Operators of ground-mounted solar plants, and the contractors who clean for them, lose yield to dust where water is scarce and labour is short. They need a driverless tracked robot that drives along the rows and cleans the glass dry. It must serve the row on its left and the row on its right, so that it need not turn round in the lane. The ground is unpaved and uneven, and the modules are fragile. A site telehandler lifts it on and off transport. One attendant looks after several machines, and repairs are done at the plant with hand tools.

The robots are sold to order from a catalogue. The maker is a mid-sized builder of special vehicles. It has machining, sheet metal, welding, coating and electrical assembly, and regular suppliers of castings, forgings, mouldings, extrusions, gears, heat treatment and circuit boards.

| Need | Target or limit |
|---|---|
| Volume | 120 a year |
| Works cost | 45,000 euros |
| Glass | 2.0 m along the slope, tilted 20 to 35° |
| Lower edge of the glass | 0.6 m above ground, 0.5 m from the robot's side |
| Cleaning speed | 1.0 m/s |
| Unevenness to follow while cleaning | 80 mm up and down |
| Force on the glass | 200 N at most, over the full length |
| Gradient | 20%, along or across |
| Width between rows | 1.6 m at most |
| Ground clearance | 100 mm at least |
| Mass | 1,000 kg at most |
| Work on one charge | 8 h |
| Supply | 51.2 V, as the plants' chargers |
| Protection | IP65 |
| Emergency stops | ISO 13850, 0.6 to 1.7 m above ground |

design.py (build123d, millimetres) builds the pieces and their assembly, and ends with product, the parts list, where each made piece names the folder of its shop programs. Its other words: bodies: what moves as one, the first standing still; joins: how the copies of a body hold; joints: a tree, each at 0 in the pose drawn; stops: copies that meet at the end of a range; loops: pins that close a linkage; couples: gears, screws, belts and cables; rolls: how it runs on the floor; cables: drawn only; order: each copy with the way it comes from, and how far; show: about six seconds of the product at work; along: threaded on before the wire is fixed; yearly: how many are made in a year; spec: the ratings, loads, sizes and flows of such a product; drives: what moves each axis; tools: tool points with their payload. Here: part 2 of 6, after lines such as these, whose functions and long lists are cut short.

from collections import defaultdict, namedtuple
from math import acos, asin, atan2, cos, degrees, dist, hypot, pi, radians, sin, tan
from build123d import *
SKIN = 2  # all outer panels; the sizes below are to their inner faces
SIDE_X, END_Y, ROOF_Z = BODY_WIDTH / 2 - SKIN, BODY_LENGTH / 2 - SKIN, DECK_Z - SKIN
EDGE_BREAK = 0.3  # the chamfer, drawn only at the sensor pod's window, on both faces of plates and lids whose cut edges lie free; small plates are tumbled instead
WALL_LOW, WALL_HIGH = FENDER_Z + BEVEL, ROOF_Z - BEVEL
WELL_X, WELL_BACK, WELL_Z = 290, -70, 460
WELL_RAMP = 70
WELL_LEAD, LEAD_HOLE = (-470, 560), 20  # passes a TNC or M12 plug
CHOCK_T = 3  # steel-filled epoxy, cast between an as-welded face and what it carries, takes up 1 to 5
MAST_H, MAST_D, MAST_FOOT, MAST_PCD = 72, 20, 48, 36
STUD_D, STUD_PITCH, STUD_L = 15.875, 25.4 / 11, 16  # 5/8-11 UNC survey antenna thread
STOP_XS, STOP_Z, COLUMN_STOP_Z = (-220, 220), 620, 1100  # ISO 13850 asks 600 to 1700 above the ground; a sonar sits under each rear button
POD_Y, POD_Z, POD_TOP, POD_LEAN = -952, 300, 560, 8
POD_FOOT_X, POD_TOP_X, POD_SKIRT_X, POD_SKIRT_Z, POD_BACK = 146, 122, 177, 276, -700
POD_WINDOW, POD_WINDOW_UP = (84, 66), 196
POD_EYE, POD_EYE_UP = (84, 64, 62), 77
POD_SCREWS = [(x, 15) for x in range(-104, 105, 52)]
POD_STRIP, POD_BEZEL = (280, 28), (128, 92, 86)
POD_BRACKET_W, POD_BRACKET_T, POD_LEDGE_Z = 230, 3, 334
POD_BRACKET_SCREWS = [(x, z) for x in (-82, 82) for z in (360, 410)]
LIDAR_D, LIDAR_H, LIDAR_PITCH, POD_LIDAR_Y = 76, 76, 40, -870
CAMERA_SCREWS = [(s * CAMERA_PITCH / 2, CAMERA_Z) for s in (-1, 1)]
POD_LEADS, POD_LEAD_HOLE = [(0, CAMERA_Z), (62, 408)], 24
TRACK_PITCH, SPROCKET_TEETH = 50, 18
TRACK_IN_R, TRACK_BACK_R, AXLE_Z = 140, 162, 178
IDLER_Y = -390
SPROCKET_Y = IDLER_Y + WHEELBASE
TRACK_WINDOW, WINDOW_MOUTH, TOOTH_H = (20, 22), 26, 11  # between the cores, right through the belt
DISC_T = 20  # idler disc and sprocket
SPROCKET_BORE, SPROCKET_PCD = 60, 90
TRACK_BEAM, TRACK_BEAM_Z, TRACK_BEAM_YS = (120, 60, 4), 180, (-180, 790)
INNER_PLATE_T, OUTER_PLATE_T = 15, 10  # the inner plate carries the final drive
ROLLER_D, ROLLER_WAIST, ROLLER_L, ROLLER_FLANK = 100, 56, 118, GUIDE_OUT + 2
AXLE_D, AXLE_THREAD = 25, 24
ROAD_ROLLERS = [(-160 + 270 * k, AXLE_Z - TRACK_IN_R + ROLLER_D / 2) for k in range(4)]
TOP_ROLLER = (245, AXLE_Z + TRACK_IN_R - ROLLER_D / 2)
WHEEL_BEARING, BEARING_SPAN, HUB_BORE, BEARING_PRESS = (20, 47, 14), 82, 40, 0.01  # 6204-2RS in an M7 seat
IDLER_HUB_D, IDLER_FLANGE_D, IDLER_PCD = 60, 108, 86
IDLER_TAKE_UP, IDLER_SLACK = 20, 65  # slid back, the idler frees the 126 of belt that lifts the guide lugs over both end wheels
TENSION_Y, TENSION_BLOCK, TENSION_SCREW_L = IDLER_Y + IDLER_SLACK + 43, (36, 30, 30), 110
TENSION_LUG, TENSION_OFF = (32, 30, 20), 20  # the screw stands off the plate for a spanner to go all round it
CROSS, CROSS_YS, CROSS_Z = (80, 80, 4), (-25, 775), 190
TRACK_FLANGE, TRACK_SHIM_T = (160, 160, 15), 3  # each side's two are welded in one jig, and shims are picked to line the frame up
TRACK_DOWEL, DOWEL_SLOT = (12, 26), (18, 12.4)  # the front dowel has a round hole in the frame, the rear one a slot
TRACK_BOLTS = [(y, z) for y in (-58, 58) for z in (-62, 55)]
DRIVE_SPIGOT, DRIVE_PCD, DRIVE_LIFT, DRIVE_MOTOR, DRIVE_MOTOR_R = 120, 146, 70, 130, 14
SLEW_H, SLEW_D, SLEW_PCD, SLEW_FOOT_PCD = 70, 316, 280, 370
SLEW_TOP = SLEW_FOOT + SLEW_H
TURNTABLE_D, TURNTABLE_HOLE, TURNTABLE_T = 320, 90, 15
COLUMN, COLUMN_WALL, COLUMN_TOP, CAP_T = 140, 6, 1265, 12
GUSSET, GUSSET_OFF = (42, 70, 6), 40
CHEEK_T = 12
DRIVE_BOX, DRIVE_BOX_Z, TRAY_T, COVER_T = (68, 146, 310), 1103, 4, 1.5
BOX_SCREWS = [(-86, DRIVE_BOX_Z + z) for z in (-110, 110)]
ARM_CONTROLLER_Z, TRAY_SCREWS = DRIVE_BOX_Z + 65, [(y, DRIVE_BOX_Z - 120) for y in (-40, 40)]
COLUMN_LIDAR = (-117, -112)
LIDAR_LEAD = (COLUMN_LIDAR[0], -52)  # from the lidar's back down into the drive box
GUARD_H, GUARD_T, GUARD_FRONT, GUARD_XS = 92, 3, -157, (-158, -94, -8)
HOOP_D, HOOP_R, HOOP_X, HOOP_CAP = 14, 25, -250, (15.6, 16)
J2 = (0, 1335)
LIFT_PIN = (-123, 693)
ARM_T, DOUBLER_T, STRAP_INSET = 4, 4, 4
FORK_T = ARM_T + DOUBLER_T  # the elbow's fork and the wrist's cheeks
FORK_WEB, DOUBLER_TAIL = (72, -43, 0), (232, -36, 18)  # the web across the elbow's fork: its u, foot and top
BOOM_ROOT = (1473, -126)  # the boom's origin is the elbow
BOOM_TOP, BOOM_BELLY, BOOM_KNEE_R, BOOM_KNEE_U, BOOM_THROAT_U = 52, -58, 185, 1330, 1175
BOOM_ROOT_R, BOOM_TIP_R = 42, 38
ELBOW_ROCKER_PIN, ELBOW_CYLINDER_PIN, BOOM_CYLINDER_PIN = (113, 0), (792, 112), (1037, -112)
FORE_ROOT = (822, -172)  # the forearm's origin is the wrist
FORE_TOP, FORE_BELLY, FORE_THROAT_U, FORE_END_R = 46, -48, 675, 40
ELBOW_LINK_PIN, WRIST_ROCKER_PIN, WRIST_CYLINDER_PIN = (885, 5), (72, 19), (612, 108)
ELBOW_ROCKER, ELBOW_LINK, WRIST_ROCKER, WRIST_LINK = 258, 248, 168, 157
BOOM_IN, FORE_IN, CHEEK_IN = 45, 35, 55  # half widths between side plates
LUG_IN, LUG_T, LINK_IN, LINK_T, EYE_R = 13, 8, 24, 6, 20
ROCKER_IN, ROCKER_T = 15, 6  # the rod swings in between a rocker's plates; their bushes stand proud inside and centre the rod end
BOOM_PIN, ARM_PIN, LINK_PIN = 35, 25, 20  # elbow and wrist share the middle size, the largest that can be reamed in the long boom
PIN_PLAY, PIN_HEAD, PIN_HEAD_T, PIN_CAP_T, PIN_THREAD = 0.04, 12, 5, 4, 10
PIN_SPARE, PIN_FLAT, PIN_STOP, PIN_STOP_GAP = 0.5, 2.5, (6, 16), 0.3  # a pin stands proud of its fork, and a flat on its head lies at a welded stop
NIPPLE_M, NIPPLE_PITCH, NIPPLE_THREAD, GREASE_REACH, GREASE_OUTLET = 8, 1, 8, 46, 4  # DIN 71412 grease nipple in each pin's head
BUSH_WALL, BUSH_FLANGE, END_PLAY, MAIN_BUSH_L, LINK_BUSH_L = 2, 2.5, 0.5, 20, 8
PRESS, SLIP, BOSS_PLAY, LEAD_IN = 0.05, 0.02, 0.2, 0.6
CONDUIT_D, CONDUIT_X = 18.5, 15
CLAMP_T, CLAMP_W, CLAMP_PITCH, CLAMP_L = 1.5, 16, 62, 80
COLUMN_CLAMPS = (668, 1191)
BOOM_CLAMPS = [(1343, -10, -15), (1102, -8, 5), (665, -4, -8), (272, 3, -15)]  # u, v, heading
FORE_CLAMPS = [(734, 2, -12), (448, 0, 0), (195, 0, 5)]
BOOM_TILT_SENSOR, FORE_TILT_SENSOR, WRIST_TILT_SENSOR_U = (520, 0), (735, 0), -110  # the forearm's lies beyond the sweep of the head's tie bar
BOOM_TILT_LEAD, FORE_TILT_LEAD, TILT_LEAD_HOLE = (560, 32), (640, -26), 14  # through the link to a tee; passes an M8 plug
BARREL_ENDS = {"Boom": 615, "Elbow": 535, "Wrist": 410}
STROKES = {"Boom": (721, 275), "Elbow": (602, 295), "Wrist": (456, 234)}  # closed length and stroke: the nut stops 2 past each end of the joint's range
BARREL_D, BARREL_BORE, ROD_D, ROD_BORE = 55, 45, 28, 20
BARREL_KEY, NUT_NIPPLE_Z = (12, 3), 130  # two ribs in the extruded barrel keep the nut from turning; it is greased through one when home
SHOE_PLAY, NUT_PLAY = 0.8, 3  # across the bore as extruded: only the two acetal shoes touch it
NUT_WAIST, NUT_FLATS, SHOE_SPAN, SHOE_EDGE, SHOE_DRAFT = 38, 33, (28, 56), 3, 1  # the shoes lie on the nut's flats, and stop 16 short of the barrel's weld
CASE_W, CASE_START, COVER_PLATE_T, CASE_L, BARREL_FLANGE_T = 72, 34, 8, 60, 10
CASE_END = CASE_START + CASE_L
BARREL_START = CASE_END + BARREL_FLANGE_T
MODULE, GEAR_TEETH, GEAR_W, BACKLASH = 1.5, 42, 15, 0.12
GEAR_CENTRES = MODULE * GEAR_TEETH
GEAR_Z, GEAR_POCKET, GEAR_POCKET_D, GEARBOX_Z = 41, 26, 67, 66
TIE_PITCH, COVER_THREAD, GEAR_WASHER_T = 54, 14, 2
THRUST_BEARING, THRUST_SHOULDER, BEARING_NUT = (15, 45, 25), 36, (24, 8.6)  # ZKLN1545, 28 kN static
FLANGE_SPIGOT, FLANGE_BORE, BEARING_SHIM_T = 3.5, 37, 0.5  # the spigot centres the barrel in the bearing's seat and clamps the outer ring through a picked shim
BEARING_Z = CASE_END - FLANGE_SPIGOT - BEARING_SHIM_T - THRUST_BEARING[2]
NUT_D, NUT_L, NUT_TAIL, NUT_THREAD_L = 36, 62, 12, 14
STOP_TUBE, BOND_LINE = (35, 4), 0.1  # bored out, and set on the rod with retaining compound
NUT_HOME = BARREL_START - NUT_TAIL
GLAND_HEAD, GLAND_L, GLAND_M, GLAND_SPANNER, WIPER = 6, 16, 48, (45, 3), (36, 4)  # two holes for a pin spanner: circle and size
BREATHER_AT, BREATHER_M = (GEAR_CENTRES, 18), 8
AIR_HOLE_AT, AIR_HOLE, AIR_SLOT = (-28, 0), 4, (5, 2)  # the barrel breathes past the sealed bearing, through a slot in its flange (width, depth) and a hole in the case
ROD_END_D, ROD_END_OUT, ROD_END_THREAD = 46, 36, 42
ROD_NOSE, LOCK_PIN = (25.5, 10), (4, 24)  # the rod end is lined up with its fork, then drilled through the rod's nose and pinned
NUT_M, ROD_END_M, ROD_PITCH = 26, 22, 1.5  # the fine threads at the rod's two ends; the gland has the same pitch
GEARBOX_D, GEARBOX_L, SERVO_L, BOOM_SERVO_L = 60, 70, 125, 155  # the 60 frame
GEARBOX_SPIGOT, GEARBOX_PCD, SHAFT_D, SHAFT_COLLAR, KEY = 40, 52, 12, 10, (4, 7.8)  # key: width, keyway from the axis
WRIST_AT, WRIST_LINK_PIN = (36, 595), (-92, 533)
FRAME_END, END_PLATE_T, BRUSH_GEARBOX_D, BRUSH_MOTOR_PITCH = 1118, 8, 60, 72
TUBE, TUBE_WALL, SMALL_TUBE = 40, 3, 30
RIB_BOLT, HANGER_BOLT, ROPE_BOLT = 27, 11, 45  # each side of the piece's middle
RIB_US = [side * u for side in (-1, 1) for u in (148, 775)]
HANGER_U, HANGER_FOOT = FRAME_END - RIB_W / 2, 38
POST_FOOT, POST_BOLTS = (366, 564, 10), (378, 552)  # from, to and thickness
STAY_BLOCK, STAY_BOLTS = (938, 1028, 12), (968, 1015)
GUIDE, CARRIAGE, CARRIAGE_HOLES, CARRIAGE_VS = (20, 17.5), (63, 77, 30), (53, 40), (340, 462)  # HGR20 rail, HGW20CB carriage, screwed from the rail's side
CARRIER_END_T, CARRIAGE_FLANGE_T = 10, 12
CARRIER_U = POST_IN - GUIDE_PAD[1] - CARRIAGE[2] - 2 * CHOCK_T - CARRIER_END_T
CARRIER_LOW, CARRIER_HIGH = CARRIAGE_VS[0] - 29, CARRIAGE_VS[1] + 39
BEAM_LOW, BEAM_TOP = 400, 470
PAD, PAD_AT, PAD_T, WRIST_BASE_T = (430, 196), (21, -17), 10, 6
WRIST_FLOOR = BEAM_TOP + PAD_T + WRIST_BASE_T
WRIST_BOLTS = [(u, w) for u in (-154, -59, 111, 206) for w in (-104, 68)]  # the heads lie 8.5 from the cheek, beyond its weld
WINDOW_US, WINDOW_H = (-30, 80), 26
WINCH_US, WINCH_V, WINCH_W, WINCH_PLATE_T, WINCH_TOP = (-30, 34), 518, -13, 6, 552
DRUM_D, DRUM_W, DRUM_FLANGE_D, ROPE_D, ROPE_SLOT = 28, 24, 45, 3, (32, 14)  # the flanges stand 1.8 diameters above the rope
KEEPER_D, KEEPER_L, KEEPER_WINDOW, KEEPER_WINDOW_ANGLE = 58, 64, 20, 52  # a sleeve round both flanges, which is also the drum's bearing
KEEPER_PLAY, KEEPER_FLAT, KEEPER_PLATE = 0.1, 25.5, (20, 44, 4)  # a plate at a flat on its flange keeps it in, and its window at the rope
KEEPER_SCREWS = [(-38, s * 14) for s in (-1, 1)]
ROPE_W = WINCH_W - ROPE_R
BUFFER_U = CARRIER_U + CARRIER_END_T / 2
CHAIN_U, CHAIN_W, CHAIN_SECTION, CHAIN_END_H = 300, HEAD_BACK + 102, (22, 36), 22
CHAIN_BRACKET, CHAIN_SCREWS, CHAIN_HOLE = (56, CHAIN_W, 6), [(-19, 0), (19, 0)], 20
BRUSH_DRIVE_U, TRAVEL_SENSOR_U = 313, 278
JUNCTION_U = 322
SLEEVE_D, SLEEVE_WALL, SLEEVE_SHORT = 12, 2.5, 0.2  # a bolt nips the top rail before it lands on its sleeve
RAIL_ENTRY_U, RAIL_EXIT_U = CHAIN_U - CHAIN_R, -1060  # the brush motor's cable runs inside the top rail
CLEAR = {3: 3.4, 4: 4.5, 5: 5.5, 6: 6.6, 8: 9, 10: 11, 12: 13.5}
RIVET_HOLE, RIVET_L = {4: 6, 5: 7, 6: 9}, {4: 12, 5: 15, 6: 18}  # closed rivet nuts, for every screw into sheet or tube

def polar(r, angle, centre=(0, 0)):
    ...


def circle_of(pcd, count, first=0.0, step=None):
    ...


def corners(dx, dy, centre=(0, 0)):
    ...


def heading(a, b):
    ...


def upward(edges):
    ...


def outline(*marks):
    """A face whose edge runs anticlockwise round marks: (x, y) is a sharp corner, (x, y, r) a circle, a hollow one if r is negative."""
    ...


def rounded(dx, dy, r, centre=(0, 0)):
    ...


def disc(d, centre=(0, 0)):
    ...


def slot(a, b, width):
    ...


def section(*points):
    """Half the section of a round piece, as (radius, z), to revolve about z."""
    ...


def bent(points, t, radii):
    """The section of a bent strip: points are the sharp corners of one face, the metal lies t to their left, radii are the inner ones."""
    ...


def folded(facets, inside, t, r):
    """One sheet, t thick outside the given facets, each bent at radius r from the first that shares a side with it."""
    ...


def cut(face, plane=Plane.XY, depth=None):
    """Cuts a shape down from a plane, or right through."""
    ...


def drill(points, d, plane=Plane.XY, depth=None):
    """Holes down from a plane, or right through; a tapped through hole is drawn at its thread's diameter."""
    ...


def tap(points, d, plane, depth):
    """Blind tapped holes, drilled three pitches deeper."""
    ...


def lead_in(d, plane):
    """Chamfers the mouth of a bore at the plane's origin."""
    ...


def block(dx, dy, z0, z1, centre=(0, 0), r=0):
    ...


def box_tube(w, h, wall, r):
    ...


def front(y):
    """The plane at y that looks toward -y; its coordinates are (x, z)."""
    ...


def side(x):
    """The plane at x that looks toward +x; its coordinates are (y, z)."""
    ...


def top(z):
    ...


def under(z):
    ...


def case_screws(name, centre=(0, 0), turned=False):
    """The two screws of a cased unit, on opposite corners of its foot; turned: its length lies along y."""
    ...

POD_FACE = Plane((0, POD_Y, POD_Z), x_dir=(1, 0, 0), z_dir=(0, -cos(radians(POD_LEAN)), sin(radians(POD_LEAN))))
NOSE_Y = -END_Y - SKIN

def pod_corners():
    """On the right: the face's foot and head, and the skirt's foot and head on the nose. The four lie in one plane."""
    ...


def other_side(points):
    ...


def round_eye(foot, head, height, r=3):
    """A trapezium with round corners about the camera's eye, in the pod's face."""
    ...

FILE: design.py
def make_pod_face():
    foot, head, skirt, shoulder = pod_corners()
    flank = [foot, head, shoulder, skirt]
    with BuildPart() as pod:
        add(folded([[foot, head, *other_side([head, foot])], flank, other_side(flank), [foot, skirt, *other_side([skirt, foot])]], (0, -END_Y, WALL_LOW), SKIN, SKIN))
        cut(rounded(*POD_WINDOW, 4, (0, POD_WINDOW_UP)), POD_FACE)
        for z, way in ((SKIN, 1), (0, -1)):  # a hand reaches through to wipe the lidar, so the window's edge is broken on both faces
            rims = [(POD_FACE.offset(z + way * t) * rounded(*[v + 2 * (EDGE_BREAK + t) for v in POD_WINDOW], 4 + EDGE_BREAK + t, (0, POD_WINDOW_UP))).outer_wire() for t in (-1, 1)]
            add(Solid.make_loft(rims, ruled=True), mode=Mode.SUBTRACT)
        cut(round_eye(*POD_EYE), POD_FACE)
        drill(POD_SCREWS, CLEAR[4], POD_FACE)
    return pod.part


def make_pod_bezel():
    with BuildPart() as bezel:
        extrude(round_eye(*POD_BEZEL, 6), SKIN)
        cut(round_eye(*POD_EYE))
    return bezel.part


def make_pod_strip():
    with BuildPart() as strip:
        extrude(rounded(*POD_STRIP, 2, (0, POD_SCREWS[0][1])), SKIN)
        drill(POD_SCREWS, CLEAR[4])
    return strip.part


def make_pod_hood():
    _, head, skirt, shoulder = pod_corners()

    def flank_at(y, z):
        return (shoulder[0] + (skirt[0] - shoulder[0]) * (POD_TOP - z) / (POD_TOP - skirt[2]), y, z)

    roof = [(*head[:2], POD_TOP), flank_at(shoulder[1], POD_TOP), flank_at(POD_BACK, POD_TOP)]
    flank = [roof[1], roof[2], flank_at(POD_BACK, WELL_Z), flank_at(WELL_RAMP - END_Y - 1, WELL_Z), flank_at(shoulder[1], WALL_LOW + 1)]
    back = [roof[2], flank[2], *other_side([flank[2], roof[2]])]
    with BuildPart() as hood:
        add(folded([[*roof, *other_side(roof[::-1])], flank, other_side(flank), back], (0, -END_Y + 50, WELL_Z), SKIN, SKIN))
    return hood.part


POD_SHELF_Z = WELL_Z + 1


def make_pod_bracket():
    lip = [POD_FACE.from_local_coords((0, up, 0)) for up in (3, (POD_LEDGE_Z - POD_Z) / cos(radians(POD_LEAN)))]
    wall = NOSE_Y - POD_BRACKET_T
    with BuildPart() as bracket:
        extrude(Plane.YZ * bent([(POD_LIDAR_Y + 32, POD_SHELF_Z), (wall, POD_SHELF_Z), (wall, POD_LEDGE_Z), (lip[1].Y, POD_LEDGE_Z), (lip[0].Y, lip[0].Z)], POD_BRACKET_T, POD_BRACKET_T),
                POD_BRACKET_W / 2, both=True)
        drill(POD_SCREWS, RIVET_HOLE[4], POD_FACE, POD_BRACKET_T + 1)
        drill(POD_BRACKET_SCREWS + CAMERA_SCREWS, CLEAR[4], front(wall), POD_BRACKET_T)
        drill(POD_LEADS, POD_LEAD_HOLE, front(wall), POD_BRACKET_T)
        drill(corners(LIDAR_PITCH, LIDAR_PITCH, (0, POD_LIDAR_Y)), CLEAR[4], top(POD_SHELF_Z), POD_BRACKET_T)
    return bracket.part


def make_antenna_mast():
    foot, stem, stud, root = MAST_FOOT / 2, MAST_D / 2, STUD_D / 2, STUD_D / 2 - 1.6
    with BuildPart() as mast:
        revolve(section((0, 0), (foot, 0), (foot, 4), (stem, 4), (stem, MAST_H), (root, MAST_H), (root, MAST_H + 4), (stud, MAST_H + 4), (stud, MAST_H + STUD_L - 1.5),
                        (stud - 1.5, MAST_H + STUD_L), (0, MAST_H + STUD_L)), Axis.Z)
        drill(circle_of(MAST_PCD, 3, 90), CLEAR[4])
    return mast.part


# ---------------------------------------------------------------- track units
BEAM_BOTTOM_Z, BEAM_TOP_Z = TRACK_BEAM_Z - TRACK_BEAM[1] / 2, TRACK_BEAM_Z + TRACK_BEAM[1] / 2
TRACK_BOLT_SPOTS = [(y + u, CROSS_Z + v) for y in CROSS_YS for u, v in TRACK_BOLTS]


def make_track_beam():
    with BuildPart() as beam:
        extrude(box_tube(*TRACK_BEAM, 2 * TRACK_BEAM[2]), TRACK_BEAM_YS[1] - TRACK_BEAM_YS[0])
    return beam.part


def track_plate(inner):  # welded to the beam with the axles bolted in as spacers
    low, high, t = BEAM_BOTTOM_Z - 4, BEAM_TOP_Z + 4, INNER_PLATE_T if inner else OUTER_PLATE_T
    with BuildPart() as plate:
        extrude(rounded(TRACK_BEAM_YS[1] - IDLER_Y + 50, high - low, 12, ((TRACK_BEAM_YS[1] + IDLER_Y - 50) / 2, TRACK_BEAM_Z)), t)
        for y, z in ROAD_ROLLERS:
            extrude(outline((y, z, 26), (y + 62, TRACK_BEAM_Z), (y - 62, TRACK_BEAM_Z)), t)
        extrude(outline((*TOP_ROLLER, 26), (TOP_ROLLER[0] - 62, TRACK_BEAM_Z), (TOP_ROLLER[0] + 62, TRACK_BEAM_Z)), t)
        if inner:
            extrude(rounded(*TRACK_FLANGE[:2], 12, (CROSS_YS[0], CROSS_Z)), t)
            nose = CROSS_YS[1] - TRACK_FLANGE[0] / 2 + 12
            extrude(outline((nose, CROSS_Z - 68, 12), (SPROCKET_Y, AXLE_Z, 90), (nose, CROSS_Z + 68, 12)), t)
            drill(TRACK_BOLT_SPOTS, CLEAR[12])
            drill([(CROSS_YS[0], CROSS_Z)], TRACK_DOWEL[0] + 0.2)
            cut(slot(*[(CROSS_YS[1] + s * (DOWEL_SLOT[0] - DOWEL_SLOT[1]) / 2, CROSS_Z) for s in (-1, 1)], DOWEL_SLOT[1]))
            drill([(SPROCKET_Y, AXLE_Z)], DRIVE_SPIGOT + 0.5)
            drill([(SPROCKET_Y + y, AXLE_Z + z) for y, z in circle_of(DRIVE_PCD, 6)], CLEAR[10])
        drill([*ROAD_ROLLERS, TOP_ROLLER], CLEAR[12])
        cut(slot((IDLER_Y - IDLER_TAKE_UP, AXLE_Z), (IDLER_Y + IDLER_SLACK, AXLE_Z), CLEAR[12]))
    return plate.part


def make_inner_track_plate():
    return track_plate(inner=True)


def make_outer_track_plate():
    return track_plate(inner=False)


def make_tension_lug():  # about its screw, the plate toward -x
    with BuildPart() as lug:
        extrude(rounded(*TENSION_LUG[:2], 0, (TENSION_LUG[0] / 2 - TENSION_OFF, 0)), TENSION_LUG[2])
        drill([(0, 0)], 10)
    return lug.part


def make_tension_block():
    with BuildPart() as slider:
        extrude(rounded(*TENSION_BLOCK[:2], 0), TENSION_BLOCK[2])
        drill([(0, 0)], CLEAR[12])
    return slider.part


def wheel_bore():
    """The bore of every wheel, from one end to the other: two bearing seats with a lead-in."""
    end, seat, span, bore = ROLLER_L / 2, (WHEEL_BEARING[1] - BEARING_PRESS) / 2, BEARING_SPAN / 2, HUB_BORE / 2
    half = [(seat + LEAD_IN, end), (seat, end - LEAD_IN), (seat, span), (bore, span)]
    return half + [(r, -z) for r, z in reversed(half)]


def make_roller():
    end, tread, waist, flank = ROLLER_L / 2, ROLLER_D / 2, ROLLER_WAIST / 2, ROLLER_FLANK
    half = [(waist, flank), (tread, flank), (tread, end - 2), (tread - 2, end)]
    with BuildPart() as roller:
        revolve(section(*[(r, -z) for r, z in reversed(half)], *half, *wheel_bore()), Axis.Z)
    return roller.part


def make_idler_hub():
    end, hub, flange, seat = ROLLER_L / 2, IDLER_HUB_D / 2, IDLER_FLANGE_D / 2, DISC_T / 2
    with BuildPart() as idler:
        revolve(section((hub - 1, -end), (hub, 1 - end), (hub, seat), (flange, seat), (flange, seat + 10), (hub, seat + 10), (hub, end - 1), (hub - 1, end), *wheel_bore()), Axis.Z)
        drill(circle_of(IDLER_PCD, 4, 45), 8)
    return idler.part


def make_idler_disc():
    with BuildPart() as idler:
        extrude(disc(2 * TRACK_IN_R), DISC_T)
        drill([(0, 0)], IDLER_HUB_D + 0.4)
        drill(circle_of(IDLER_PCD, 4, 45), CLEAR[8])
        drill(circle_of(180, 6), 62)
    return idler.part


def make_roller_axle():
    end, seat, span = TRACK_BEAM[0] / 2, (WHEEL_BEARING[0] - SLIP) / 2, BEARING_SPAN / 2
    half = [(AXLE_D / 2, span), (seat, span), (seat, end - LEAD_IN), (seat - LEAD_IN, end), (0, end)]
    with BuildPart() as axle:
        revolve(section(*[(r, -z) for r, z in reversed(half)], *half), Axis.Z)
        for plane in (top(end), under(-end)):
            tap([(0, 0)], 12, plane, AXLE_THREAD)
    return axle.part


def make_dust_shield():
    bore, length, rim = WHEEL_BEARING[0] / 2 + 0.1, (TRACK_BEAM[0] - BEARING_SPAN) / 2 - WHEEL_BEARING[2], WHEEL_BEARING[1] / 2 - 0.5
    with BuildPart() as shield:
        revolve(section((bore, 0), (13.5, 0), (13.5, 1.5), (rim, 1.5), (rim, length), (bore, length)), Axis.Z)
    return shield.part


def make_sprocket():
    root, tip = TRACK_IN_R, TRACK_IN_R + TOOTH_H
    with BuildPart() as sprocket:
        with BuildSketch():
            Circle(root)
            with PolarLocations(0, SPROCKET_TEETH, 90 + 180 / SPROCKET_TEETH):
                add(outline((root - 4, -12), (tip - 3, -3, 3), (tip - 3, 3, 3), (root - 4, 12)))
        extrude(amount=DISC_T)
        drill([(0, 0)], SPROCKET_BORE + 0.4)
        drill(circle_of(SPROCKET_PCD, 6), CLEAR[10])
        drill(circle_of(186, 6, 30), 54)
    return sprocket.part


# ---------------------------------------------------------------- column
TURNTABLE_BOLTS = circle_of(SLEW_PCD, 8, 22.5)
COLUMN_FOOT, CAP_TOP = SLEW_TOP + CHOCK_T + TURNTABLE_T, COLUMN_TOP + CAP_T
BOX_WALL_SCREWS = [(y, ARM_CONTROLLER_Z - z) for y, z in case_screws("Arm controller")] + TRAY_SCREWS


def clamp_screws(clamps):
    return [polar(s * CLAMP_PITCH / 2, way + 90, (u, v)) for u, v, way in clamps for s in (-1, 1)]


def make_turntable():
    with BuildPart() as table:
        extrude(disc(TURNTABLE_D), TURNTABLE_T)
        drill(TURNTABLE_BOLTS, CLEAR[12])
        drill([(0, 0)], TURNTABLE_HOLE)
    return table.part


def make_column():
    with BuildPart() as column:
        extrude(top(COLUMN_FOOT) * box_tube(COLUMN, COLUMN, COLUMN_WALL, 2 * COLUMN_WALL), COLUMN_TOP - COLUMN_FOOT)
        drill(clamp_screws([(CONDUIT_X, z, 90) for z in COLUMN_CLAMPS]), 4, front(-COLUMN / 2), COLUMN_WALL)
        drill(BOX_WALL_SCREWS, 5, side(COLUMN_WALL - COLUMN / 2), COLUMN_WALL)
        drill([(x, COLUMN_STOP_Z - z) for x, z in case_screws("Stop box")], 5, front(COLUMN / 2 - COLUMN_WALL), COLUMN_WALL)
    return column.part


def make_column_gusset():
    with BuildPart() as gusset:
        extrude(outline((6, 0), (GUSSET[0], 0), (GUSSET[0], 6), (6, GUSSET[1]), (0, GUSSET[1]), (0, 6)), GUSSET[2])
    return gusset.part


def make_column_cap():
    edge, shelf_x = COLUMN / 2 + 10, GUARD_XS[0]
    with BuildPart() as cap:
        extrude(outline((shelf_x + 6, GUARD_FRONT + 6, 6), (GUARD_XS[2] - 6, GUARD_FRONT + 6, 6), (GUARD_XS[2], -edge), (edge + 6, 6 - edge, 6), (edge + 6, edge - 6, 6),
                        (6 - edge, edge - 6, 6), (-edge, 10 - edge), (shelf_x + 6, 4 - edge, 6)), CAP_T)
        drill(corners(LIDAR_PITCH, LIDAR_PITCH, COLUMN_LIDAR), CLEAR[4])
    return cap.part


def make_column_cheek():
    with BuildPart() as cheek:
        extrude(outline((-64, CAP_TOP - J2[1]), (64, CAP_TOP - J2[1]), (0, 0, 40)), CHEEK_T)
        drill([(0, 0)], BOOM_PIN)
    return cheek.part


def make_column_lug():
    wall = -COLUMN / 2 - LIFT_PIN[0]
    with BuildPart() as lug:
        extrude(outline((wall, -125), (wall, 38), (-6, 0, 26), (-18, -52, 14), (wall - 14, -125)), LUG_T)
        drill([(0, 0)], LINK_PIN)
    return lug.part


def make_drive_tray():
    back, half = -COLUMN / 2, DRIVE_BOX[1] / 2
    with BuildPart() as tray:
        extrude(top(DRIVE_BOX_Z) * bent([(back - 26, -half), (back, -half), (back, half), (back - 26, half)], TRAY_T, TRAY_T), DRIVE_BOX[2] / 2, both=True)
        drill(BOX_WALL_SCREWS, CLEAR[5], Plane.YZ)
        drill(BOX_SCREWS, 4, Plane.XZ)
    return tray.part


BOX_LEAD, BOX_LEAD_PITCH = (-116, -30, 26), 11  # x, y and size of the hole for the two branches


def make_drive_cover():
    face, back, y = COVER_T - COLUMN / 2 - DRIVE_BOX[0], -COLUMN / 2 - 1, DRIVE_BOX[1] / 2 + 0.05
    low, high = DRIVE_BOX_Z - DRIVE_BOX[2] / 2 - 1, DRIVE_BOX_Z + DRIVE_BOX[2] / 2 + 1
    rim = [(-y, low), (y, low), (y, high), (-y, high)]
    with BuildPart() as cover:
        add(folded([[(face, *p) for p in rim]] + [[(face, *a), (face, *b), (back, *b), (back, *a)] for a, b in zip(rim, rim[1:] + rim[:1])], (back - 20, 0, DRIVE_BOX_Z), COVER_T, 3))
        drill(BOX_SCREWS, CLEAR[4], Plane.XZ)
        drill([BOX_LEAD[:2]], BOX_LEAD[2], top(low), COVER_T)
        drill([LIDAR_LEAD], LEAD_HOLE, top(high + COVER_T), COVER_T)
    return cover.part


def make_lidar_guard():
    back = -COLUMN / 2 - 1
    with BuildPart() as guard:
        extrude(side(GUARD_XS[0]) * bent([(back, CAP_TOP + GUARD_H), (GUARD_FRONT, CAP_TOP + GUARD_H), (GUARD_FRONT, CAP_TOP), (back, CAP_TOP)], GUARD_T, GUARD_T), GUARD_XS[2] - GUARD_XS[0])
        cut(rounded(2 * (GUARD_XS[1] - GUARD_XS[0]), 20, 0, (GUARD_XS[0], GUARD_FRONT - 4)))
        cut(rounded(80, 40, 0, (GUARD_XS[2], back)))
        drill(corners(LIDAR_PITCH, LIDAR_PITCH, COLUMN_LIDAR), CLEAR[4], top(CAP_TOP + GUARD_T), GUARD_T)
    return guard.part


HOOP_HIGH, HOOP_LOW = CAP_TOP + GUARD_H + 1 + HOOP_D / 2, COLUMN_TOP - HOOP_D / 2
HOOP_PATH = [(-110, HOOP_HIGH), (HOOP_X, HOOP_HIGH), (HOOP_X, HOOP_LOW), (-100, HOOP_LOW)]


def make_guard_hoop():
    with BuildPart() as hoop:
        with BuildLine() as path:
            FilletPolyline(*HOOP_PATH, radius=HOOP_R)
        with BuildSketch(Plane((*HOOP_PATH[0], 0), z_dir=(-1, 0, 0))):
            Circle(HOOP_D / 2)
        sweep(path=path.line)
    return hoop.part


def make_conduit_clamp():
    inside = CONDUIT_D + 0.5
    with BuildPart() as clamp:
        extrude(Plane.YZ * bent([(-CLAMP_L / 2, 0), (-inside, 0), (-inside, CONDUIT_D), (inside, CONDUIT_D), (inside, 0), (CLAMP_L / 2, 0)], CLAMP_T, [CLAMP_T, 5, 5, CLAMP_T]), CLAMP_W / 2, both=True)
        drill(clamp_screws([(0, 0, 0)]), CLEAR[4])
    return clamp.part


# ---------------------------------------------------------------- boom, forearm and linkages
def throat_heading(corner, pin, r):
    """The way from the hollow corner of a link's underside to the round at its root."""
    return heading(corner, pin) - degrees(asin(r / dist(corner, pin)))


def boom_side(holes, d):
    knee = (BOOM_KNEE_U, BOOM_TOP - BOOM_KNEE_R, BOOM_KNEE_R)
    with BuildPart() as plate:
        extrude(outline((0, 0, BOOM_TIP_R), (160, BOOM_BELLY + 100, 100), (BOOM_THROAT_U - 11, BOOM_BELLY - 60, -60), (*BOOM_ROOT, BOOM_ROOT_R), knee, (180, BOOM_TOP - 100, 100)), ARM_T)
        drill([(0, 0)], ARM_PIN)
        drill([ELBOW_ROCKER_PIN], LINK_PIN)
        drill([BOOM_ROOT], boss_d(BOOM_PIN) + BOSS_PLAY)
        drill([BOOM_TILT_LEAD], TILT_LEAD_HOLE)
        drill(holes, d)
    return plate.part


def make_boom_front_plate():
    return boom_side(clamp_screws(BOOM_CLAMPS), 4)


def make_boom_back_plate():
    return boom_side(case_screws("Inclinometer", BOOM_TILT_SENSOR), RIVET_HOLE[5])


def make_fork_doubler():  # welded all round on each side of the elbow's fork
    with BuildPart() as doubler:
        extrude(outline((0, 0, BOOM_TIP_R - STRAP_INSET), (160, BOOM_BELLY + 100, 100 - STRAP_INSET), DOUBLER_TAIL, (150, 25, 20)), DOUBLER_T)
        drill([(0, 0)], ARM_PIN)
        drill([ELBOW_ROCKER_PIN], LINK_PIN)
    return doubler.part


def make_boom_top_strap():
    r, turn = BOOM_KNEE_R - STRAP_INSET - ARM_T, 72
    corner = (BOOM_KNEE_U + r * tan(radians(turn / 2)), BOOM_TOP - STRAP_INSET - ARM_T)
    with BuildPart() as strap:
        extrude(bent([(200, corner[1]), corner, polar(r * tan(radians(turn / 2)) + 20, -turn, corner)], ARM_T, r), BOOM_IN, both=True)
    return strap.part


def make_boom_belly_strap():
    corner, (u, foot, head) = (BOOM_THROAT_U + 1, BOOM_BELLY + STRAP_INSET), FORK_WEB
    with BuildPart() as strap:
        extrude(bent([(u, head), (u, foot), (156, corner[1]), corner, polar(270, throat_heading((BOOM_THROAT_U, BOOM_BELLY), BOOM_ROOT, BOOM_ROOT_R), corner)], ARM_T, 8), BOOM_IN, both=True)
    return strap.part


def fore_side(holes, d):
    with BuildPart() as plate:
        extrude(outline((0, 0, FORE_END_R), (120, FORE_BELLY + 60, 60), (FORE_THROAT_U - 15, FORE_BELLY - 30, -30), (*FORE_ROOT, FORE_END_R),
                        (*ELBOW_LINK_PIN, FORE_TOP - ELBOW_LINK_PIN[1]), (80, FORE_TOP - 60, 60)), ARM_T)
        drill([(0, 0), FORE_ROOT], boss_d(ARM_PIN) + BOSS_PLAY)
        drill([WRIST_ROCKER_PIN, ELBOW_LINK_PIN], LINK_PIN)
        drill([FORE_TILT_LEAD], TILT_LEAD_HOLE)
        drill(holes, d)
    return plate.part


def make_forearm_front_plate():
    return fore_side(clamp_screws(FORE_CLAMPS), 4)


def make_forearm_back_plate():
    return fore_side(case_screws("Inclinometer", FORE_TILT_SENSOR), RIVET_HOLE[5])


def make_forearm_top_strap():
    with BuildPart() as strap:
        extrude(rounded(740, 2 * FORE_IN, 0), ARM_T)
    return strap.part


def make_forearm_belly_strap():
    corner = (FORE_THROAT_U + 2, FORE_BELLY + STRAP_INSET)
    with BuildPart() as strap:
        extrude(bent([(120, corner[1]), corner, polar(140, throat_heading((FORE_THROAT_U, FORE_BELLY), FORE_ROOT, FORE_END_R), corner)], ARM_T, 8), FORE_IN, both=True)
    return strap.part


def cylinder_lug(foot, heel, toe):
    """A fin for a cylinder's base pin, which is its origin: hollowed where the gear case swings."""
    with BuildPart() as lug:
        extrude(outline((toe, foot), (heel, foot), (heel, foot + 6), (0, 0, EYE_R), (-31, -24, -15), (toe, foot + 6)), LUG_T)
        drill([(0, 0)], LINK_PIN)
    return lug.part


def make_elbow_cylinder_lug():
    return cylinder_lug(BOOM_TOP - STRAP_INSET - ELBOW_CYLINDER_PIN[1], 165, -130)


def make_wrist_cylinder_lug():
    return cylinder_lug(FORE_TOP - STRAP_INSET - WRIST_CYLINDER_PIN[1], 125, -75)


def make_boom_cylinder_lug():
    foot = BOOM_BELLY + STRAP_INSET - BOOM_CYLINDER_PIN[1]
    with BuildPart() as lug:
        extrude(outline((0, 0, EYE_R), (36, foot - 8), (36, foot), (-160, foot), (-160, foot - 14)), LUG_T)
        drill([(0, 0)], LINK_PIN)
    return lug.part


def boss_d(pin):
    return {BOOM_PIN: 55, ARM_PIN: 45, LINK_PIN: 35}[pin]


def boss_half(fork):
    """Half the length of a boss between the plates of a fork, which leaves room for two bush flanges and the end play."""
    return fork - BUSH_FLANGE - END_PLAY


def boss(pin, fork):
    end, out, bore = boss_half(fork), boss_d(pin) / 2, pin / 2 + BUSH_WALL
    half = [(out, end - 0.5), (out - 0.5, end), (bore + 0.7, end), (bore, end - 0.7)]
    with BuildPart() as tube:
        revolve(section(*half, *[(r, -z) for r, z in reversed(half)]), Axis.Z)
    return tube.part


def make_boom_boss():
    return boss(BOOM_PIN, CHEEK_IN)


def make_arm_boss():
    return boss(ARM_PIN, BOOM_IN)


def make_long_link_boss():
    return boss(LINK_PIN, BOOM_IN)


def make_short_link_boss():
    return boss(LINK_PIN, FORE_IN)


def bush(pin, length):  # its bore closes to the pin's nominal size as it is pressed in
    bore, out, flange = (pin + PRESS) / 2, pin / 2 + BUSH_WALL + PRESS / 2, pin / 2 + BUSH_WALL + 3
    with BuildPart() as sleeve:
        revolve(section((bore, -length), (out - 0.4, -length), (out, 0.8 - length), (out, 0), (flange, 0), (flange, BUSH_FLANGE), (bore + 0.4, BUSH_FLANGE), (bore, BUSH_FLANGE - 0.4)), Axis.Z)
    return sleeve.part

def make_boom_bush():
    return bush(BOOM_PIN, MAIN_BUSH_L)


def make_arm_bush():
    return bush(ARM_PIN, MAIN_BUSH_L)


def make_link_bush():
    return bush(LINK_PIN, LINK_BUSH_L)


# Each kind of pin: its diameter, and half the width over its fork.
PINS = {"Boom pin": (BOOM_PIN, CHEEK_IN + CHEEK_T), "Arm pin": (ARM_PIN, BOOM_IN + FORK_T),
        "Long link pin": (LINK_PIN, BOOM_IN + FORK_T), "Short link pin": (LINK_PIN, FORE_IN + ARM_T), "Apex pin": (LINK_PIN, LINK_IN + LINK_T), "Lug pin": (LINK_PIN, LUG_IN + LUG_T)}
PIN_CAPS = {BOOM_PIN: "Boom pin cap", ARM_PIN: "Arm pin cap", LINK_PIN: "Link pin cap"}


def grease_outlets(name):
    """Where a pin's cross holes lie: in the room between the bushes, or under each of a rocker's two."""
    return [s * (LUG_IN + LUG_T / 2) for s in (-1, 1)] if name == "Apex pin" else [min(0, GREASE_REACH - PINS[name][1])]


def pin(name):
    d, end = PINS[name]
    shank, head, tip = (d - PIN_PLAY) / 2, (d + PIN_HEAD) / 2, end + PIN_SPARE
    with BuildPart() as piece:
        revolve(section((0, -end - PIN_HEAD_T), (head - 1, -end - PIN_HEAD_T), (head, 1 - end - PIN_HEAD_T), (head, -end), (shank, -end), (shank, tip - 1.5), (shank - 0.8, tip), (0, tip)), Axis.Z)
        cut(rounded(d, 2 * d, 0, (d + PIN_FLAT, 0)))
        tap([(0, 0)], 8, top(tip), PIN_THREAD)
        drill([(0, 0)], NIPPLE_M, under(-end - PIN_HEAD_T), NIPPLE_THREAD)
        drill([(0, 0)], NIPPLE_M - NIPPLE_PITCH, under(-end - PIN_HEAD_T), end + PIN_HEAD_T + max(grease_outlets(name)) + 3)
        drill([(0, z) for z in grease_outlets(name)], GREASE_OUTLET, Plane.XZ)
    return piece.part


def make_boom_pin():
    return pin("Boom pin")


def make_arm_pin():
    return pin("Arm pin")


def make_long_link_pin():
    return pin("Long link pin")


def make_short_link_pin():
    return pin("Short link pin")


def make_apex_pin():
    return pin("Apex pin")


def make_lug_pin():
    return pin("Lug pin")


def make_pin_stop():
    with BuildPart() as stop:
        extrude(rounded(*PIN_STOP, 0), PIN_HEAD_T)
    return stop.part


def washer(d, hole, t):
    with BuildPart() as piece:
        extrude(disc(d), t)
        drill([(0, 0)], hole)
    return piece.part


def make_boom_pin_cap():
    return washer(BOOM_PIN + PIN_HEAD, CLEAR[8], PIN_CAP_T)


def make_arm_pin_cap():
    return washer(ARM_PIN + PIN_HEAD, CLEAR[8], PIN_CAP_T)


def make_link_pin_cap():
    return washer(LINK_PIN + PIN_HEAD, CLEAR[8], PIN_CAP_T)


def lever(shape, length, t, eye):
    """A rocker's or a link's plate: its boss at the origin, its eye on the x axis."""
    with BuildPart() as plate:
        extrude(shape, t)
        extrude([disc(52), disc(46, (length, 0))], t)
        drill([(0, 0)], boss_d(LINK_PIN) + BOSS_PLAY)
        drill([(length, 0)], eye)
    return plate.part


def make_elbow_rocker():
    middle = ELBOW_ROCKER / 2
    return lever(outline((0, 0, 21), (middle, 154, 200), (ELBOW_ROCKER, 0, 21), (middle, 156, -160)), ELBOW_ROCKER, ROCKER_T, LINK_PIN + 2 * BUSH_WALL)


def make_wrist_rocker():
    return lever(slot((0, 0), (WRIST_ROCKER, 0), 32), WRIST_ROCKER, ROCKER_T, LINK_PIN + 2 * BUSH_WALL)


def make_elbow_link():
    return lever(slot((0, 0), (ELBOW_LINK, 0), 42), ELBOW_LINK, LINK_T, LINK_PIN)


def make_wrist_link():
    return lever(slot((0, 0), (WRIST_LINK, 0), 32), WRIST_LINK, LINK_T, LINK_PIN)


# ---------------------------------------------------------------- electric cylinders
TIE_SCREWS = corners(TIE_PITCH, TIE_PITCH)
COVER_SCREWS = [(GEAR_CENTRES + TIE_PITCH / 2, s * TIE_PITCH / 2) for s in (-1, 1)]
GEARBOX_SCREWS = circle_of(GEARBOX_PCD, 4, 45)


def case_outline():
    return rounded(CASE_W + GEAR_CENTRES, CASE_W, 5, (GEAR_CENTRES / 2, 0))


def make_gear_case():
    motor = (GEAR_CENTRES, 0)
    with BuildPart() as case:
        extrude(case_outline(), CASE_L)
        drill([(0, 0), motor], GEAR_POCKET_D, top(GEAR_POCKET), GEAR_POCKET)
        drill([(0, 0)], THRUST_SHOULDER)
        drill([(0, 0)], THRUST_BEARING[1], top(CASE_L), CASE_END - BEARING_Z)
        lead_in(THRUST_BEARING[1], top(CASE_L))
        drill([motor], GEARBOX_SPIGOT)
        drill([motor], GEARBOX_D + 1, top(CASE_L), CASE_END - GEARBOX_Z)
        drill([(GEAR_CENTRES + x, y) for x, y in GEARBOX_SCREWS], CLEAR[5])
        drill([AIR_HOLE_AT], AIR_HOLE)
        drill(TIE_SCREWS, CLEAR[6])
        tap(COVER_SCREWS, 6, under(0), COVER_THREAD)
    return case.part


def make_case_cover():
    with BuildPart() as cover:
        extrude(case_outline(), COVER_PLATE_T)
        drill(TIE_SCREWS + COVER_SCREWS, CLEAR[6])
        drill([BREATHER_AT], BREATHER_M)
    return cover.part


TANG_T = 2 * boss_half(LUG_IN)


def make_tang():
    foot = CASE_START - COVER_PLATE_T
    with BuildPart() as tang:
        extrude(outline((0, 0, EYE_R), (foot, 2 - EYE_R), (foot, EYE_R - 2)), TANG_T)
        drill([(0, 0)], LINK_PIN + 2 * BUSH_WALL)
    return tang.part


def keyway(key):
    return rounded(key[1], key[0], 0, (key[1] / 2, 0))


def make_gear():
    pitch = GEAR_CENTRES / 2
    base, root, tip = pitch * cos(radians(20)), pitch - 1.25 * MODULE, pitch + MODULE

    def half_tooth(r):
        roll = acos(min(base / r, 1))
        return degrees((pi * MODULE / 2 - BACKLASH) / (2 * pitch) + tan(radians(20)) - radians(20) - tan(roll) + roll)

    edges, step, radii = [], 360 / GEAR_TEETH, (root, pitch, tip)
    for k in range(GEAR_TEETH):
        rise, fall = ([polar(r, k * step + s * half_tooth(r)) for r in radii] for s in (-1, 1))
        edges += [Edge.make_three_point_arc(*rise), Edge.make_line(rise[2], fall[2]), Edge.make_three_point_arc(*fall[::-1]), Edge.make_line(fall[0], polar(root, (k + 1) * step - half_tooth(root)))]
    with BuildPart() as gear:
        extrude(upward(edges), GEAR_W)
        drill([(0, 0)], SHAFT_D)
        lead_in(SHAFT_D, top(GEAR_W))
        cut(keyway(KEY))
    return gear.part


def make_gear_washer():
    return washer(18, CLEAR[4], GEAR_WASHER_T)


def flange_outline():
    """A square, hollowed where the gearbox passes."""
    return rounded(CASE_W, CASE_W, 5).cut(disc(GEARBOX_D + 2, (GEAR_CENTRES, 0)))


def make_barrel_flange():  # its face and spigot are cut after welding, true to the barrel
    with BuildPart() as flange:
        extrude(flange_outline(), BARREL_FLANGE_T)
        extrude(disc(THRUST_BEARING[1] - SLIP), -FLANGE_SPIGOT)
        drill([(0, 0)], FLANGE_BORE)
        cut(slot((0, 0), AIR_HOLE_AT, AIR_SLOT[0]), top(AIR_SLOT[1]), AIR_SLOT[1] + FLANGE_SPIGOT)
        drill(TIE_SCREWS, 6)
    return flange.part


GLAND_CORE, GLAND_RELIEF = GLAND_M - 1.6, 3


def keyed_bore(play=0):
    """The barrel's bore with its two ribs; less a play, the section of what slides in it."""
    wide, high = BARREL_KEY
    return disc(BARREL_BORE - play).cut(*[rounded(2 * high + play, wide + play, 0, (s * BARREL_BORE / 2, 0)) for s in (-1, 1)])


def nut_waist():
    return disc(NUT_WAIST).intersect(rounded(NUT_FLATS, NUT_WAIST + 2, 0))[0]


def make_guide_shoe():  # in the nut's coordinates, on the rib at +x
    low, high, r = SHOE_SPAN[0] + 0.1, SHOE_SPAN[1] - 0.1, (BARREL_BORE - SHOE_PLAY) / 2
    taper = (r - SHOE_EDGE) * tan(radians(SHOE_DRAFT))
    with BuildPart() as shoe:
        revolve(section((0, low), (r - 1, low), (r, low + 2), (r, high - 2), (r - 1, high), (0, high)), Axis.Z)
        extrude(Plane.XZ * outline((SHOE_EDGE, low), (r + 1, low + taper), (r + 1, high - taper), (SHOE_EDGE, high)), BARREL_BORE, both=True, mode=Mode.INTERSECT)
        cut(rounded(2 * BARREL_KEY[1] + SHOE_PLAY, BARREL_KEY[0] + SHOE_PLAY, 0, (BARREL_BORE / 2, 0)))
        cut(nut_waist())
        drill([(0, NUT_NIPPLE_Z - NUT_HOME)], GREASE_OUTLET, Plane.YZ)
    return shoe.part


def barrel(name):
    length = BARREL_ENDS[name] - GLAND_HEAD - BARREL_START
    with BuildPart() as tube:
        extrude(disc(BARREL_D), length)
        cut(keyed_bore())
        drill([(0, 0)], GLAND_CORE, top(length), GLAND_L + GLAND_RELIEF)
        drill([(0, 0)], GLAND_M, top(length), GLAND_L)
        lead_in(GLAND_M, top(length))
        drill([(0, NUT_NIPPLE_Z - BARREL_START)], NIPPLE_M, side(0), BARREL_D)
    return tube.part


def make_boom_barrel():
    return barrel("Boom")


def make_elbow_barrel():
    return barrel("Elbow")


def make_wrist_barrel():
    return barrel("Wrist")


def make_gland():
    bore, seat, head = ROD_D / 2 + 0.05, GLAND_M / 2, BARREL_D / 2
    with BuildPart() as gland:
        revolve(section((bore, -GLAND_L), (seat - 1, -GLAND_L), (seat, 1 - GLAND_L), (seat, -GLAND_RELIEF), (seat - 1, -GLAND_RELIEF), (seat - 1, 0), (head, 0), (head, GLAND_HEAD - 2),
                        (head - 2, GLAND_HEAD), (WIPER[0] / 2, GLAND_HEAD), (WIPER[0] / 2, GLAND_HEAD - WIPER[1]), (bore, GLAND_HEAD - WIPER[1])), Axis.Z)
        drill(circle_of(GLAND_SPANNER[0], 2, 90), GLAND_SPANNER[1], top(GLAND_HEAD), GLAND_HEAD - 2)
    return gland.part


def rod_length(name):
    """From the floor of the nut's thread to the tip."""
    return STROKES[name][0] - ROD_END_OUT - (NUT_HOME + NUT_L - NUT_THREAD_L)


def push_rod(name):
    length, out, bore, stud, socket, nose = rod_length(name), ROD_D / 2, ROD_BORE / 2, NUT_M / 2, ROD_END_M / 2, ROD_NOSE[0] / 2
    relief, threaded, drilled, core, neck = NUT_THREAD_L - 3, length - ROD_END_THREAD - 3, length - ROD_END_THREAD - 9, socket - ROD_PITCH / 2, length - ROD_NOSE[1]
    with BuildPart() as tube:
        revolve(section((bore, 0), (stud - 1, 0), (stud, 1), (stud, relief), (stud - 1, relief), (stud - 1, NUT_THREAD_L), (out, NUT_THREAD_L), (out, neck), (nose, neck + 2),
                        (nose, length), (socket, length), (socket, threaded), (core, threaded), (core, drilled), (bore, drilled)), Axis.Z)
        drill([(0, length - ROD_NOSE[1] / 2)], LOCK_PIN[0], Plane.YZ)
    return tube.part


def make_boom_rod():
    return push_rod("Boom")


def make_elbow_rod():
    return push_rod("Elbow")


def make_wrist_rod():
    return push_rod("Wrist")


def spare_stroke(name):
    """What the barrel has to spare beyond the stroke; a tube of this length on the rod stops the nut against the gland."""
    return BARREL_ENDS[name] - GLAND_HEAD - GLAND_L - NUT_HOME - NUT_L - STROKES[name][1]


def stop_tube(name):
    return washer(STOP_TUBE[0], ROD_D + 2 * BOND_LINE, spare_stroke(name))


def make_boom_stop_tube():
    return stop_tube("Boom")


def make_elbow_stop_tube():
    return stop_tube("Elbow")


# ---------------------------------------------------------------- wrist and carrier
def make_wrist_cheek():
    (left, right), sill = WINDOW_US, WRIST_FLOOR + WINDOW_H
    with BuildPart() as cheek:
        extrude(outline((-180, WRIST_FLOOR), (left, WRIST_FLOOR), (left, sill), (right, sill), (right, WRIST_FLOOR), (221, WRIST_FLOOR), (221, WRIST_FLOOR + 38),
                        (141, 595, -48), (*WRIST_AT, 34), (-54, 606, -30), (*WRIST_LINK_PIN, 28), (-164, 525, 12)), FORK_T)
        drill([WRIST_AT], ARM_PIN)
        drill([WRIST_LINK_PIN], LINK_PIN)
    return cheek.part


def wrist_plate(t):
    with BuildPart() as plate:
        extrude(rounded(*PAD, 10, PAD_AT), t)
        drill(WRIST_BOLTS, CLEAR[8])
        cut(rounded(*ROPE_SLOT, 5, (0, ROPE_W)))
    return plate.part


def make_wrist_base():
    return wrist_plate(WRIST_BASE_T)


def make_carrier_pad():
    return wrist_plate(PAD_T)


def winch_wall(hole, screws, d):  # about the drum's axis, x toward the back
    with BuildPart() as wall:
        extrude(rounded(2 * BOOM_IN, WINCH_TOP - WRIST_FLOOR, 0, (WINCH_W, (WINCH_TOP + WRIST_FLOOR) / 2 - WINCH_V)), WINCH_PLATE_T)
        drill([(0, 0)], hole)
        drill(screws, d)
    return wall.part


def make_winch_motor_wall():
    return winch_wall(GEARBOX_SPIGOT + 0.3, GEARBOX_SCREWS, CLEAR[5])


def make_winch_bush_wall():
    return winch_wall(KEEPER_D, KEEPER_SCREWS, 5)


DRUM_START, KEEPER_START = WINCH_US[1] + WINCH_PLATE_T - SHAFT_COLLAR, WINCH_US[0] - WINCH_PLATE_T
DRUM_L, DRUM_ANCHOR = DRUM_START - KEEPER_START, DRUM_START + DRUM_W / 2 - ROPE_D


def make_winch_drum():
    out, core, near, far = DRUM_FLANGE_D / 2 - 0.1, DRUM_D / 2, DRUM_START - DRUM_W / 2, DRUM_START + DRUM_W / 2
    with BuildPart() as drum:
        revolve(section((SHAFT_D / 2, 0), (out - 0.5, 0), (out, 0.5), (out, near), (core, near), (core, far), (out, far), (out, DRUM_L - 0.5), (out - 0.5, DRUM_L),
                        (10, DRUM_L), (10, GEAR_W), (SHAFT_D / 2, GEAR_W)), Axis.Z)
        lead_in(SHAFT_D, under(0))
        cut(keyway(KEY), top(GEAR_W), GEAR_W)
        drill([(0, DRUM_ANCHOR)], ROPE_D + 0.5, Plane.XZ)  # the rope's end is spliced through this hole
    return drum.part


def make_rope_keeper():  # its flat toward +x, the front; the rope leaves by the window, down and back
    bore, out, flange = DRUM_FLANGE_D / 2, (KEEPER_D - KEEPER_PLAY) / 2, KEEPER_D / 2 + 2.5
    with BuildPart() as keeper:
        revolve(section((bore + LEAD_IN, -KEEPER_L), (out - 0.5, -KEEPER_L), (out - 0.5, -WINCH_PLATE_T - 2), (out, -WINCH_PLATE_T), (out, 0), (flange, 0), (flange, BUSH_FLANGE),
                        (bore, BUSH_FLANGE), (bore, LEAD_IN - KEEPER_L)), Axis.Z)
        cut(rounded(20, KEEPER_D, 0, (KEEPER_FLAT + 10, 0)), top(BUSH_FLANGE), BUSH_FLANGE + 2 * KEEPER_PLAY)
        drill([(0, KEEPER_START)], KEEPER_WINDOW, Plane.YZ.rotated((0, 0, KEEPER_WINDOW_ANGLE)), KEEPER_D)
    return keeper.part


def make_keeper_plate():  # in the bush wall's coordinates
    wide, long, t = KEEPER_PLATE
    with BuildPart() as plate:
        extrude(rounded(wide, long, 2, (-KEEPER_FLAT - 2 * KEEPER_PLAY - wide / 2, 0)), -t)
        drill(KEEPER_SCREWS, CLEAR[5])
    return plate.part


def make_carrier_beam():  # along z; x is the head's -w
    with BuildPart() as beam:
        extrude(box_tube(TUBE, BEAM_TOP - BEAM_LOW, TUBE_WALL, 0), CARRIER_U, both=True)
        high = (BEAM_TOP - BEAM_LOW) / 2
        drill([(-x, u) for x, u in case_screws("Brush drive", (0, BRUSH_DRIVE_U), True)], RIVET_HOLE[5], front(high - TUBE_WALL), TUBE_WALL)
        drill(case_screws("Travel sensor", (0, TRAVEL_SENSOR_U), True), RIVET_HOLE[5], front(-high), TUBE_WALL)
        drill(case_screws("Inclinometer", (0, WRIST_TILT_SENSOR_U), True), RIVET_HOLE[5], side(TUBE / 2), TUBE_WALL)
    return beam.part


CARRIAGE_SCREWS = [p for v in CARRIAGE_VS for p in corners(*CARRIAGE_HOLES, (0, v))]


def make_carrier_end():
    with BuildPart() as plate:
        extrude(rounded(72, CARRIER_HIGH - CARRIER_LOW, 6, (0, (CARRIER_HIGH + CARRIER_LOW) / 2)), CARRIER_END_T)
        drill(CARRIAGE_SCREWS, 5)
    return plate.part


def make_carrier_gusset():
    with BuildPart() as gusset:
        extrude(outline((0, 0), (-52, 0), (-52, -8), (-18, -62), (0, -62)), END_PLATE_T)
    return gusset.part


def make_chain_bracket():
    with BuildPart() as bracket:
        extrude(rounded(*CHAIN_BRACKET[:2], 0, (0, TUBE / 2 + CHAIN_BRACKET[1] / 2)), CHAIN_BRACKET[2])
        drill([(u, CHAIN_W) for u, _ in CHAIN_SCREWS], 5)
        drill([(0, CHAIN_W)], CHAIN_HOLE)
    return bracket.part


# ---------------------------------------------------------------- head
def both_hands(us):
    return [s * u for s in (-1, 1) for u in us]


RIB_BOLTS, ROPE_BOLTS = [u + s * RIB_BOLT for u in RIB_US for s in (-1, 1)], both_hands([ROPE_BOLT])
HANGER_BOLTS = both_hands([HANGER_U - HANGER_BOLT, HANGER_U + HANGER_BOLT])
RAIL_BOLTS = RIB_BOLTS + ROPE_BOLTS + HANGER_BOLTS + both_hands(POST_BOLTS + STAY_BOLTS)


def make_top_rail():
    with BuildPart() as rail:
        extrude(box_tube(TUBE, TUBE, TUBE_WALL, 0), FRAME_END, both=True)
        drill([(0, u) for u in RAIL_BOLTS], CLEAR[6], Plane.XZ)
        drill([(0, u) for u in RAIL_BOLTS], SLEEVE_D + 0.2, front(TUBE / 2 - TUBE_WALL), TUBE_WALL)
        drill(case_screws("Junction box", (0, JUNCTION_U), True), RIVET_HOLE[5], side(TUBE / 2), TUBE_WALL)
        drill([(0, RAIL_ENTRY_U)], CHAIN_HOLE, Plane.YZ)
        drill([(0, RAIL_EXIT_U)], CHAIN_HOLE, side(TUBE / 2), TUBE_WALL)
    return rail.part


def make_crush_sleeve():  # carries a bolt across the top rail
    return washer(SLEEVE_D, SLEEVE_D - 2 * SLEEVE_WALL, TUBE - TUBE_WALL - SLEEVE_SHORT)


def rail_foot(start, end, t):
    """A bar that lies on the top rail; x is the head's u."""
    return block(end - start, TUBE, 0, t, ((start + end) / 2, 0))


def make_post_foot():
    with BuildPart() as foot:
        add(rail_foot(*POST_FOOT))
        drill([(u, 0) for u in POST_BOLTS], CLEAR[6])
        drill([(BUFFER_U, 0)], 6)
    return foot.part


def make_stay_block():
    with BuildPart() as foot:
        add(rail_foot(*STAY_BLOCK))
        drill([(u, 0) for u in STAY_BOLTS], 6)
    return foot.part
